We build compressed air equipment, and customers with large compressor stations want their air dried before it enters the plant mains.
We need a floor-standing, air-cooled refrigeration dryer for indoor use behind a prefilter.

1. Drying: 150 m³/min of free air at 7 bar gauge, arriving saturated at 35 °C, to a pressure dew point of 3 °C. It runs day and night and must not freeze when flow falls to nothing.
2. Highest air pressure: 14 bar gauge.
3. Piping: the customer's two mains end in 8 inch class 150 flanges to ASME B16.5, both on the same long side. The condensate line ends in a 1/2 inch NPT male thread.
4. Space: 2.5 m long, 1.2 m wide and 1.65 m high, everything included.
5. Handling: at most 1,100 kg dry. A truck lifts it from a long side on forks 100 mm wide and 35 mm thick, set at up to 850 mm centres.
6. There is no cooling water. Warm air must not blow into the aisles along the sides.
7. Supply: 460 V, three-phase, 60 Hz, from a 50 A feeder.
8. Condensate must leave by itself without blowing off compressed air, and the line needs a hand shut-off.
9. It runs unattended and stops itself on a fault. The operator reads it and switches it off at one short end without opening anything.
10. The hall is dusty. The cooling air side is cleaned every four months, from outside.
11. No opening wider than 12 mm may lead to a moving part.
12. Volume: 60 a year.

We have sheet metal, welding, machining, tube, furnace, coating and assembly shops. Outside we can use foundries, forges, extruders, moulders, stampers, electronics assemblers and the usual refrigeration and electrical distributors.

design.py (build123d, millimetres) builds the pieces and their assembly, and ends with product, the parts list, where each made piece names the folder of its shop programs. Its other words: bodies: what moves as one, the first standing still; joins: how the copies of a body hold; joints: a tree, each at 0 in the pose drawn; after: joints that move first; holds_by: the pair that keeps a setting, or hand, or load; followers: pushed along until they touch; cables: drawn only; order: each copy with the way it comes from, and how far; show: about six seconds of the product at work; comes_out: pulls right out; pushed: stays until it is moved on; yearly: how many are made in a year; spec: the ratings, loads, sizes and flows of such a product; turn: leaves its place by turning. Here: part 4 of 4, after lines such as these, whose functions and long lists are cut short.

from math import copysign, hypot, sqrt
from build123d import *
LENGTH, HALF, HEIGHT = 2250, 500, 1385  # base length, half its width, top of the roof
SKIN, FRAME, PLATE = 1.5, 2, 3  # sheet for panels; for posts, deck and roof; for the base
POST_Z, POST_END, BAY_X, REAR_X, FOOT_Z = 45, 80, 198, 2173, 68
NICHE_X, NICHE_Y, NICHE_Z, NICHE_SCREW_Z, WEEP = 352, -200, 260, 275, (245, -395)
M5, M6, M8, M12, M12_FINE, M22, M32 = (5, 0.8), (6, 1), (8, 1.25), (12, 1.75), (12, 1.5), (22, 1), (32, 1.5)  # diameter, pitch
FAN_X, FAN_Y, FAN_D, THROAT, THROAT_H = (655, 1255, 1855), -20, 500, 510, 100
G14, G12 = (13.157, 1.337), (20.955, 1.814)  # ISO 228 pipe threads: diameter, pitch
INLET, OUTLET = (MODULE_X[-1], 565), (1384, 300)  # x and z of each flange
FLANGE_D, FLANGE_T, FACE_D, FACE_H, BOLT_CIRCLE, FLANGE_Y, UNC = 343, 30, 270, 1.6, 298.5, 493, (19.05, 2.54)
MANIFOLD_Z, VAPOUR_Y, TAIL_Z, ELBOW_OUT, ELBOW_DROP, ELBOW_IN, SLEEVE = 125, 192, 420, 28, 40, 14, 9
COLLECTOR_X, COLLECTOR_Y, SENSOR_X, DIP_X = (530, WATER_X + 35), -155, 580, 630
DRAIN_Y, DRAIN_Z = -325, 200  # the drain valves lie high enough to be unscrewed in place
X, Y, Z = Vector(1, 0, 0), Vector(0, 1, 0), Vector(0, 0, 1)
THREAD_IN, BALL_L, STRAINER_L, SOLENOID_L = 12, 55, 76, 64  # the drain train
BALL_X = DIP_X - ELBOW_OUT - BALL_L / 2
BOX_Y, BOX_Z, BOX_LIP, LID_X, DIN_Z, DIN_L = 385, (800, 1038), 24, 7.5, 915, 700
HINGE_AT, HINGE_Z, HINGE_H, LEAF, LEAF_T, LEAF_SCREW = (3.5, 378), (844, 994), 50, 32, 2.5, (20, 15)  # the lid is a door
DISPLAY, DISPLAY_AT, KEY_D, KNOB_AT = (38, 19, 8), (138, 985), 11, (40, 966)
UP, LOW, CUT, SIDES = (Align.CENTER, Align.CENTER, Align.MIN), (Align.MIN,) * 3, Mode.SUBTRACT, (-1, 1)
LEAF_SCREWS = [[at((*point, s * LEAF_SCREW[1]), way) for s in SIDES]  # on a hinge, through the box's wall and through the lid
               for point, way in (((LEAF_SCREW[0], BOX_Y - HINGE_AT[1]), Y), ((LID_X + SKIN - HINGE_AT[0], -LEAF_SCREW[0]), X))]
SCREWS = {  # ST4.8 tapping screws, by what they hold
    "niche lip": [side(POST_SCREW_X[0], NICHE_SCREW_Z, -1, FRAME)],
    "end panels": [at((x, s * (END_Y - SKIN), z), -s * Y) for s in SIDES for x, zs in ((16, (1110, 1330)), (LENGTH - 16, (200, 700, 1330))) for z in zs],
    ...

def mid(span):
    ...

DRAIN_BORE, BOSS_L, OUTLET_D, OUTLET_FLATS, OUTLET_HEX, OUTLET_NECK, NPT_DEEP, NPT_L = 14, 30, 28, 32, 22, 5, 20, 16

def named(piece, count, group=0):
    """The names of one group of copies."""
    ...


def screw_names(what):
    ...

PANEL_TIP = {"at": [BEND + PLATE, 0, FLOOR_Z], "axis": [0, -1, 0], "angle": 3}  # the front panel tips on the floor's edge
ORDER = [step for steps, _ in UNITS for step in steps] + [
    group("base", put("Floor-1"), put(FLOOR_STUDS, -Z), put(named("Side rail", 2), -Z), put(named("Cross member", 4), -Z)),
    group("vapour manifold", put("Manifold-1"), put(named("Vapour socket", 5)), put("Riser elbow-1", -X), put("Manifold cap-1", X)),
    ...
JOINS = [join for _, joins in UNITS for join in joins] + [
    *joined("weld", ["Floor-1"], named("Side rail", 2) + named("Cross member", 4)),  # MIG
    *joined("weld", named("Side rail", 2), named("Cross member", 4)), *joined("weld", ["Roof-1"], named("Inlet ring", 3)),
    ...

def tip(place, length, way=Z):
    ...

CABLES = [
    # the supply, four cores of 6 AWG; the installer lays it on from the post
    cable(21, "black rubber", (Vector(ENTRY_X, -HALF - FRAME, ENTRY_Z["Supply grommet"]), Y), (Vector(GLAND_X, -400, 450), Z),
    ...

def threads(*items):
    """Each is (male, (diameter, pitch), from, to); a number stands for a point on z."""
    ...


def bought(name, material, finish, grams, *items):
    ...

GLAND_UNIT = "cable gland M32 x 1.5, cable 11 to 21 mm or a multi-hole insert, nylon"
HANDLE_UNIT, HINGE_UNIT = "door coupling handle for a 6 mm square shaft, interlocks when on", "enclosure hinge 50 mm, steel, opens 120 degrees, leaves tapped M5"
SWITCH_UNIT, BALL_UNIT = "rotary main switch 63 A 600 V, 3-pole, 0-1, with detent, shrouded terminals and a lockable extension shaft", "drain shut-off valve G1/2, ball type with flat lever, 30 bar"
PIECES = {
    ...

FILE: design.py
    "High pressure switch": bought("cartridge pressure switch, opens at 28 bar, 24 V", "brass", "black plastic", 60),
    "Fan pressure switch": bought("cartridge pressure switch, on at 18 bar, off at 14 bar, 24 V", "brass", "black plastic", 60),
    "Low pressure switch": bought("cartridge pressure switch, opens at 1.5 bar, closes at 2.5 bar, 24 V", "brass", "black plastic", 60),
    "Service valve": bought("access valve 1/4 inch with cap", "brass", "brass", 25),
    "Pipe clip": bought("cushioned pipe clip for 22 mm tube, one M5 fixing", "steel", "zinc steel", 14),
    "Bypass clip": bought("cushioned pipe clip for 16 mm tube, one fixing", "steel", "zinc steel", 12),
    "Lead clip": bought("cable clip for 6.5 mm cable, one fixing", "PA6", "black plastic", 2),
    "Cable gland": bought(GLAND_UNIT, "PA6", "light grey plastic", 32, (True, M32, 0, -10)),
    "Gland nut": bought("locknut M32 x 1.5, nylon", "PA6", "light grey plastic", 6, (False, M32, 0, 7)),
    "Roof gland": bought("cable gland M12 x 1.5, cable 3.5 to 7 mm, nylon", "PA6", "light grey plastic", 4, (True, M12_FINE, 0, -10)),
    "Roof gland nut": bought("locknut M12 x 1.5, nylon", "PA6", "light grey plastic", 1, (False, M12_FINE, 0, 5)),

    **{f"{name} hinge leaf": bought(HINGE_UNIT, "steel", "zinc steel", 35, *[(False, M5, tuple(tip(place, -SKIN)[0]), tuple(tip(place, -SKIN - LEAF_T)[0])) for place in places])
       for name, places in zip(("Box", "Lid"), LEAF_SCREWS)},
    "Level sensor": bought("capacitive level sensor G1/2, 5 V, 16 bar", "brass", "black plastic", 120, (True, G12, 0, 20)),
    "Temperature probe": bought("NTC temperature probe 10k, 6 mm", "stainless steel 304", "stainless steel", 10),
    "Drain valve body": bought(BALL_UNIT, "brass", "nickel", 130, *[(False, G12, (s * BALL_L / 2, 0, 0), (s * (BALL_L / 2 - 15), 0, 0)) for s in SIDES]),
    "Drain valve handle": bought(BALL_UNIT, "stainless steel 304", "red", 50),
    "Strainer": bought("Y strainer G1/2 male, 16 bar", "brass", "brass", 220, *[(True, G12, s * (STRAINER_L / 2 - 2), s * (STRAINER_L / 2 + THREAD_IN)) for s in SIDES]),
    "Drain solenoid valve": bought("drain solenoid valve G1/2, normally closed, 16 bar, 24 V 8 W", "brass", "brass", 450,
                                   *[(False, G12, s * SOLENOID_L / 2, s * (SOLENOID_L / 2 - 14)) for s in SIDES]),
    "Mounting rail": bought("top-hat rail 35 x 7.5 x 700, EN 60715", "steel", "zinc steel", 230),
    "End bracket": bought("end bracket for 35 mm rail, 9.5 wide, snaps on and clamps by its screws", "PA6 V0", "grey plastic", 15),
    "Terminal strip": bought("rail terminal strip, 3 ways and 6 earth ways, 16 mm2", "PA6 V0", "grey plastic", 330),
    "Compressor breaker": bought("motor circuit breaker 40 A 480 V, 3-pole", "PA6 V0", "grey plastic", 900),
    "Compressor contactor": bought("contactor 40 A 480 V, 3-pole, coil 24 V", "PA6 V0", "grey plastic", 850),
    "Fan breaker": bought("motor circuit breaker 6.3 A 480 V, 3-pole", "PA6 V0", "grey plastic", 280),
    "Fan contactor": bought("contactor 9 A 480 V, 3-pole, coil 24 V", "PA6 V0", "grey plastic", 320),
    "Fuse holder": bought("rail fuse holder, 2-pole, with 1 A fuses", "PA6 V0", "grey plastic", 120),
    "Transformer": bought("rail control transformer with rectifier, 460 V to 24 V DC, 100 VA", "PA6 V0", "grey plastic", 2000),
    "Main switch": bought(SWITCH_UNIT, "PA6 V0", "black plastic", 300), "Main switch shaft": bought(SWITCH_UNIT, "steel", "zinc steel", 45),
    "Main switch bush": bought(HANDLE_UNIT, "PA6", "black plastic", 8, (True, M22, -SKIN, 5)), "Main switch knob": bought(HANDLE_UNIT, "PA6", "black plastic", 10),
    "Main switch nut": bought("knurled ring nut M22 x 1", "PA6", "black plastic", 2, (False, M22, 0, 5)),
    "Display": bought("three-digit LED display 14 mm, red, common cathode, pin rows 15.24 apart", "PC", "#401010 plastic", 6),
    "Key": bought("tact switch 6 x 6 with round cap", "PA6", "black plastic", 1),
    "LED": bought("LED 3 mm green on a spacer", "PC", "green plastic", 0.3),
}
PIECES["Drain outlet"]["threads"] = threads((True, G12, -THREAD_IN, OUTLET_NECK - 3))

DOOR = ["Box lid-1", "Earth stud-2", "Earth nut-2", "Controller board-1", "Display-1", "Main switch bush-1", "Main switch nut-1", *named("Hinge screw", 4, 1),
        *named("Lid hinge leaf", 2), *named("Standoff", 5), *named("Board screw", 5), *named("Key", 4), *named("LED", 4)]
# For service the front panel is unscrewed, tipped out and lifted away; the door behind it then opens, once its own two screws are out
TAPPING_PITCH, UNDONE, PANEL_OFF, DOOR_SWING = 2.16, 6 * 360, 1000, 120
SERVICE_SCREWS = {f"{what} screw {i + 1}": (name, place) for what in ("front panel", "lid") for i, (name, place) in enumerate(zip(screw_names(what), SCREWS[what]))}


def undone(what):
    return {joint: UNDONE for joint in SERVICE_SCREWS if joint.startswith(what)}


TIPPED = undone("front panel") | {"front panel.turn": PANEL_TIP["angle"]}
UNCOVERED = TIPPED | {"front panel.slide": PANEL_OFF}

product = {
    "name": "Refrigeration compressed air dryer",
    "yearly": 60,
    "pieces": PIECES,
    "bodies": {"cabinet": ["Floor-1"], "panel": ["Front panel-1"], "door": DOOR, "knob": ["Main switch knob-1"], "shaft": ["Main switch shaft-1"], "lever": ["Drain valve handle-1"],
               **{f"impeller {f}": [f"Impeller-{f}"] for f in (1, 2, 3)}, **{joint: [name] for joint, (name, _) in SERVICE_SCREWS.items()}},
    "joins": JOINS,
    "joints": [
        *[{"name": f"fan {f + 1}", "type": "hinge", "on": "cabinet", "moves": f"impeller {f + 1}", "at": [x, FAN_Y, HEIGHT], "axis": [0, 0, 1]} for f, x in enumerate(FAN_X)],
        *[{"name": joint, "type": "screw", "on": "cabinet", "moves": joint, "at": list(place.position), "axis": [-1, 0, 0], "pitch": TAPPING_PITCH, "range": [0, UNDONE], "comes_out": True}
          | ({"after": UNCOVERED} if joint.startswith("lid") else {}) for joint, (_, place) in SERVICE_SCREWS.items()],
        {"name": "front panel", "type": "turn-slide", "on": "cabinet", "moves": "panel", "at": PANEL_TIP["at"], "axis": list(Z.rotate(Axis.Y, -PANEL_TIP["angle"])), "about": PANEL_TIP["axis"],
         "range": {"slide": [0, PANEL_OFF], "turn": [0, PANEL_TIP["angle"]]}, "comes_out": True, "holds_by": "hand", "after": TIPPED},
        {"name": "door", "type": "hinge", "on": "cabinet", "moves": "door", "at": [*HINGE_AT, mid(BOX_Z)], "axis": [0, 0, -1], "range": [0, DOOR_SWING],
         "after": UNCOVERED | undone("lid")},
        {"name": "main switch", "type": "hinge", "on": "door", "moves": "knob", "at": [LID_X, *KNOB_AT], "axis": [1, 0, 0], "range": [0, 90],
         "holds_by": ["Main switch bush-1", "Main switch knob-1"]},
        {"name": "switch shaft", "type": "hinge", "on": "cabinet", "moves": "shaft", "at": [BAY_X, *KNOB_AT], "axis": [1, 0, 0], "range": [0, 90],
         "holds_by": ["Main switch-1", "Main switch shaft-1"]},
        {"name": "drain valve", "type": "hinge", "on": "cabinet", "moves": "lever", "at": [BALL_X, DRAIN_Y, DRAIN_Z], "axis": [0, 0, -1], "range": [0, 90],
         "holds_by": ["Drain valve body-1", "Drain valve handle-1"]},
    ],
    "followers": [{"joint": "switch shaft", "between": ["Main switch shaft-1", "Main switch knob-1"], "pushed": True}],
    "cables": CABLES,
    "order": ORDER,
    "show": [{"move": {"main switch": 90}, "seconds": 1}, {"light": True, "seconds": 0.5},
             {"move": {f"fan {f}": 2160 for f in (1, 2, 3)}, "seconds": 4.5, "steady": True}],
    "spec": {
        "size": [2257, None, 1480], "grams": 940000, "volts": 460, "watts": 23000, "hot": {"Compressor-1": 80},
        "mates": [["Air flange-1", "PCD 298.5"], ["Air flange-2", "PCD 298.5"], ["Drain outlet-1", "1/2 NPT"]],
        "loads": [{"in": name, "bar": 14} for name in ("Inlet header-1", "Outlet header-1", "Collector-1")]
                 + [{"in": name, "bar": 28} for name in ("Discharge pipe-1", "Liquid manifold-1", "Manifold-1", "Suction pipe-1")],
        "flows": [{"of": "air", "bar": 14, "in": [INLET[0], FLANGE_Y, INLET[1]], "out": [OUTLET[0], FLANGE_Y, OUTLET[1]]},
                  {"of": "water", "bar": 14, "in": [mid(COLLECTOR_X), COLLECTOR_Y, MANIFOLD_Z], "out": [NICHE_X - 5, DRAIN_Y, DRAIN_Z],
                   "open": {"drain valve": 0}, "shut": {"drain valve": 90}, "bore": 10}],
    },
}
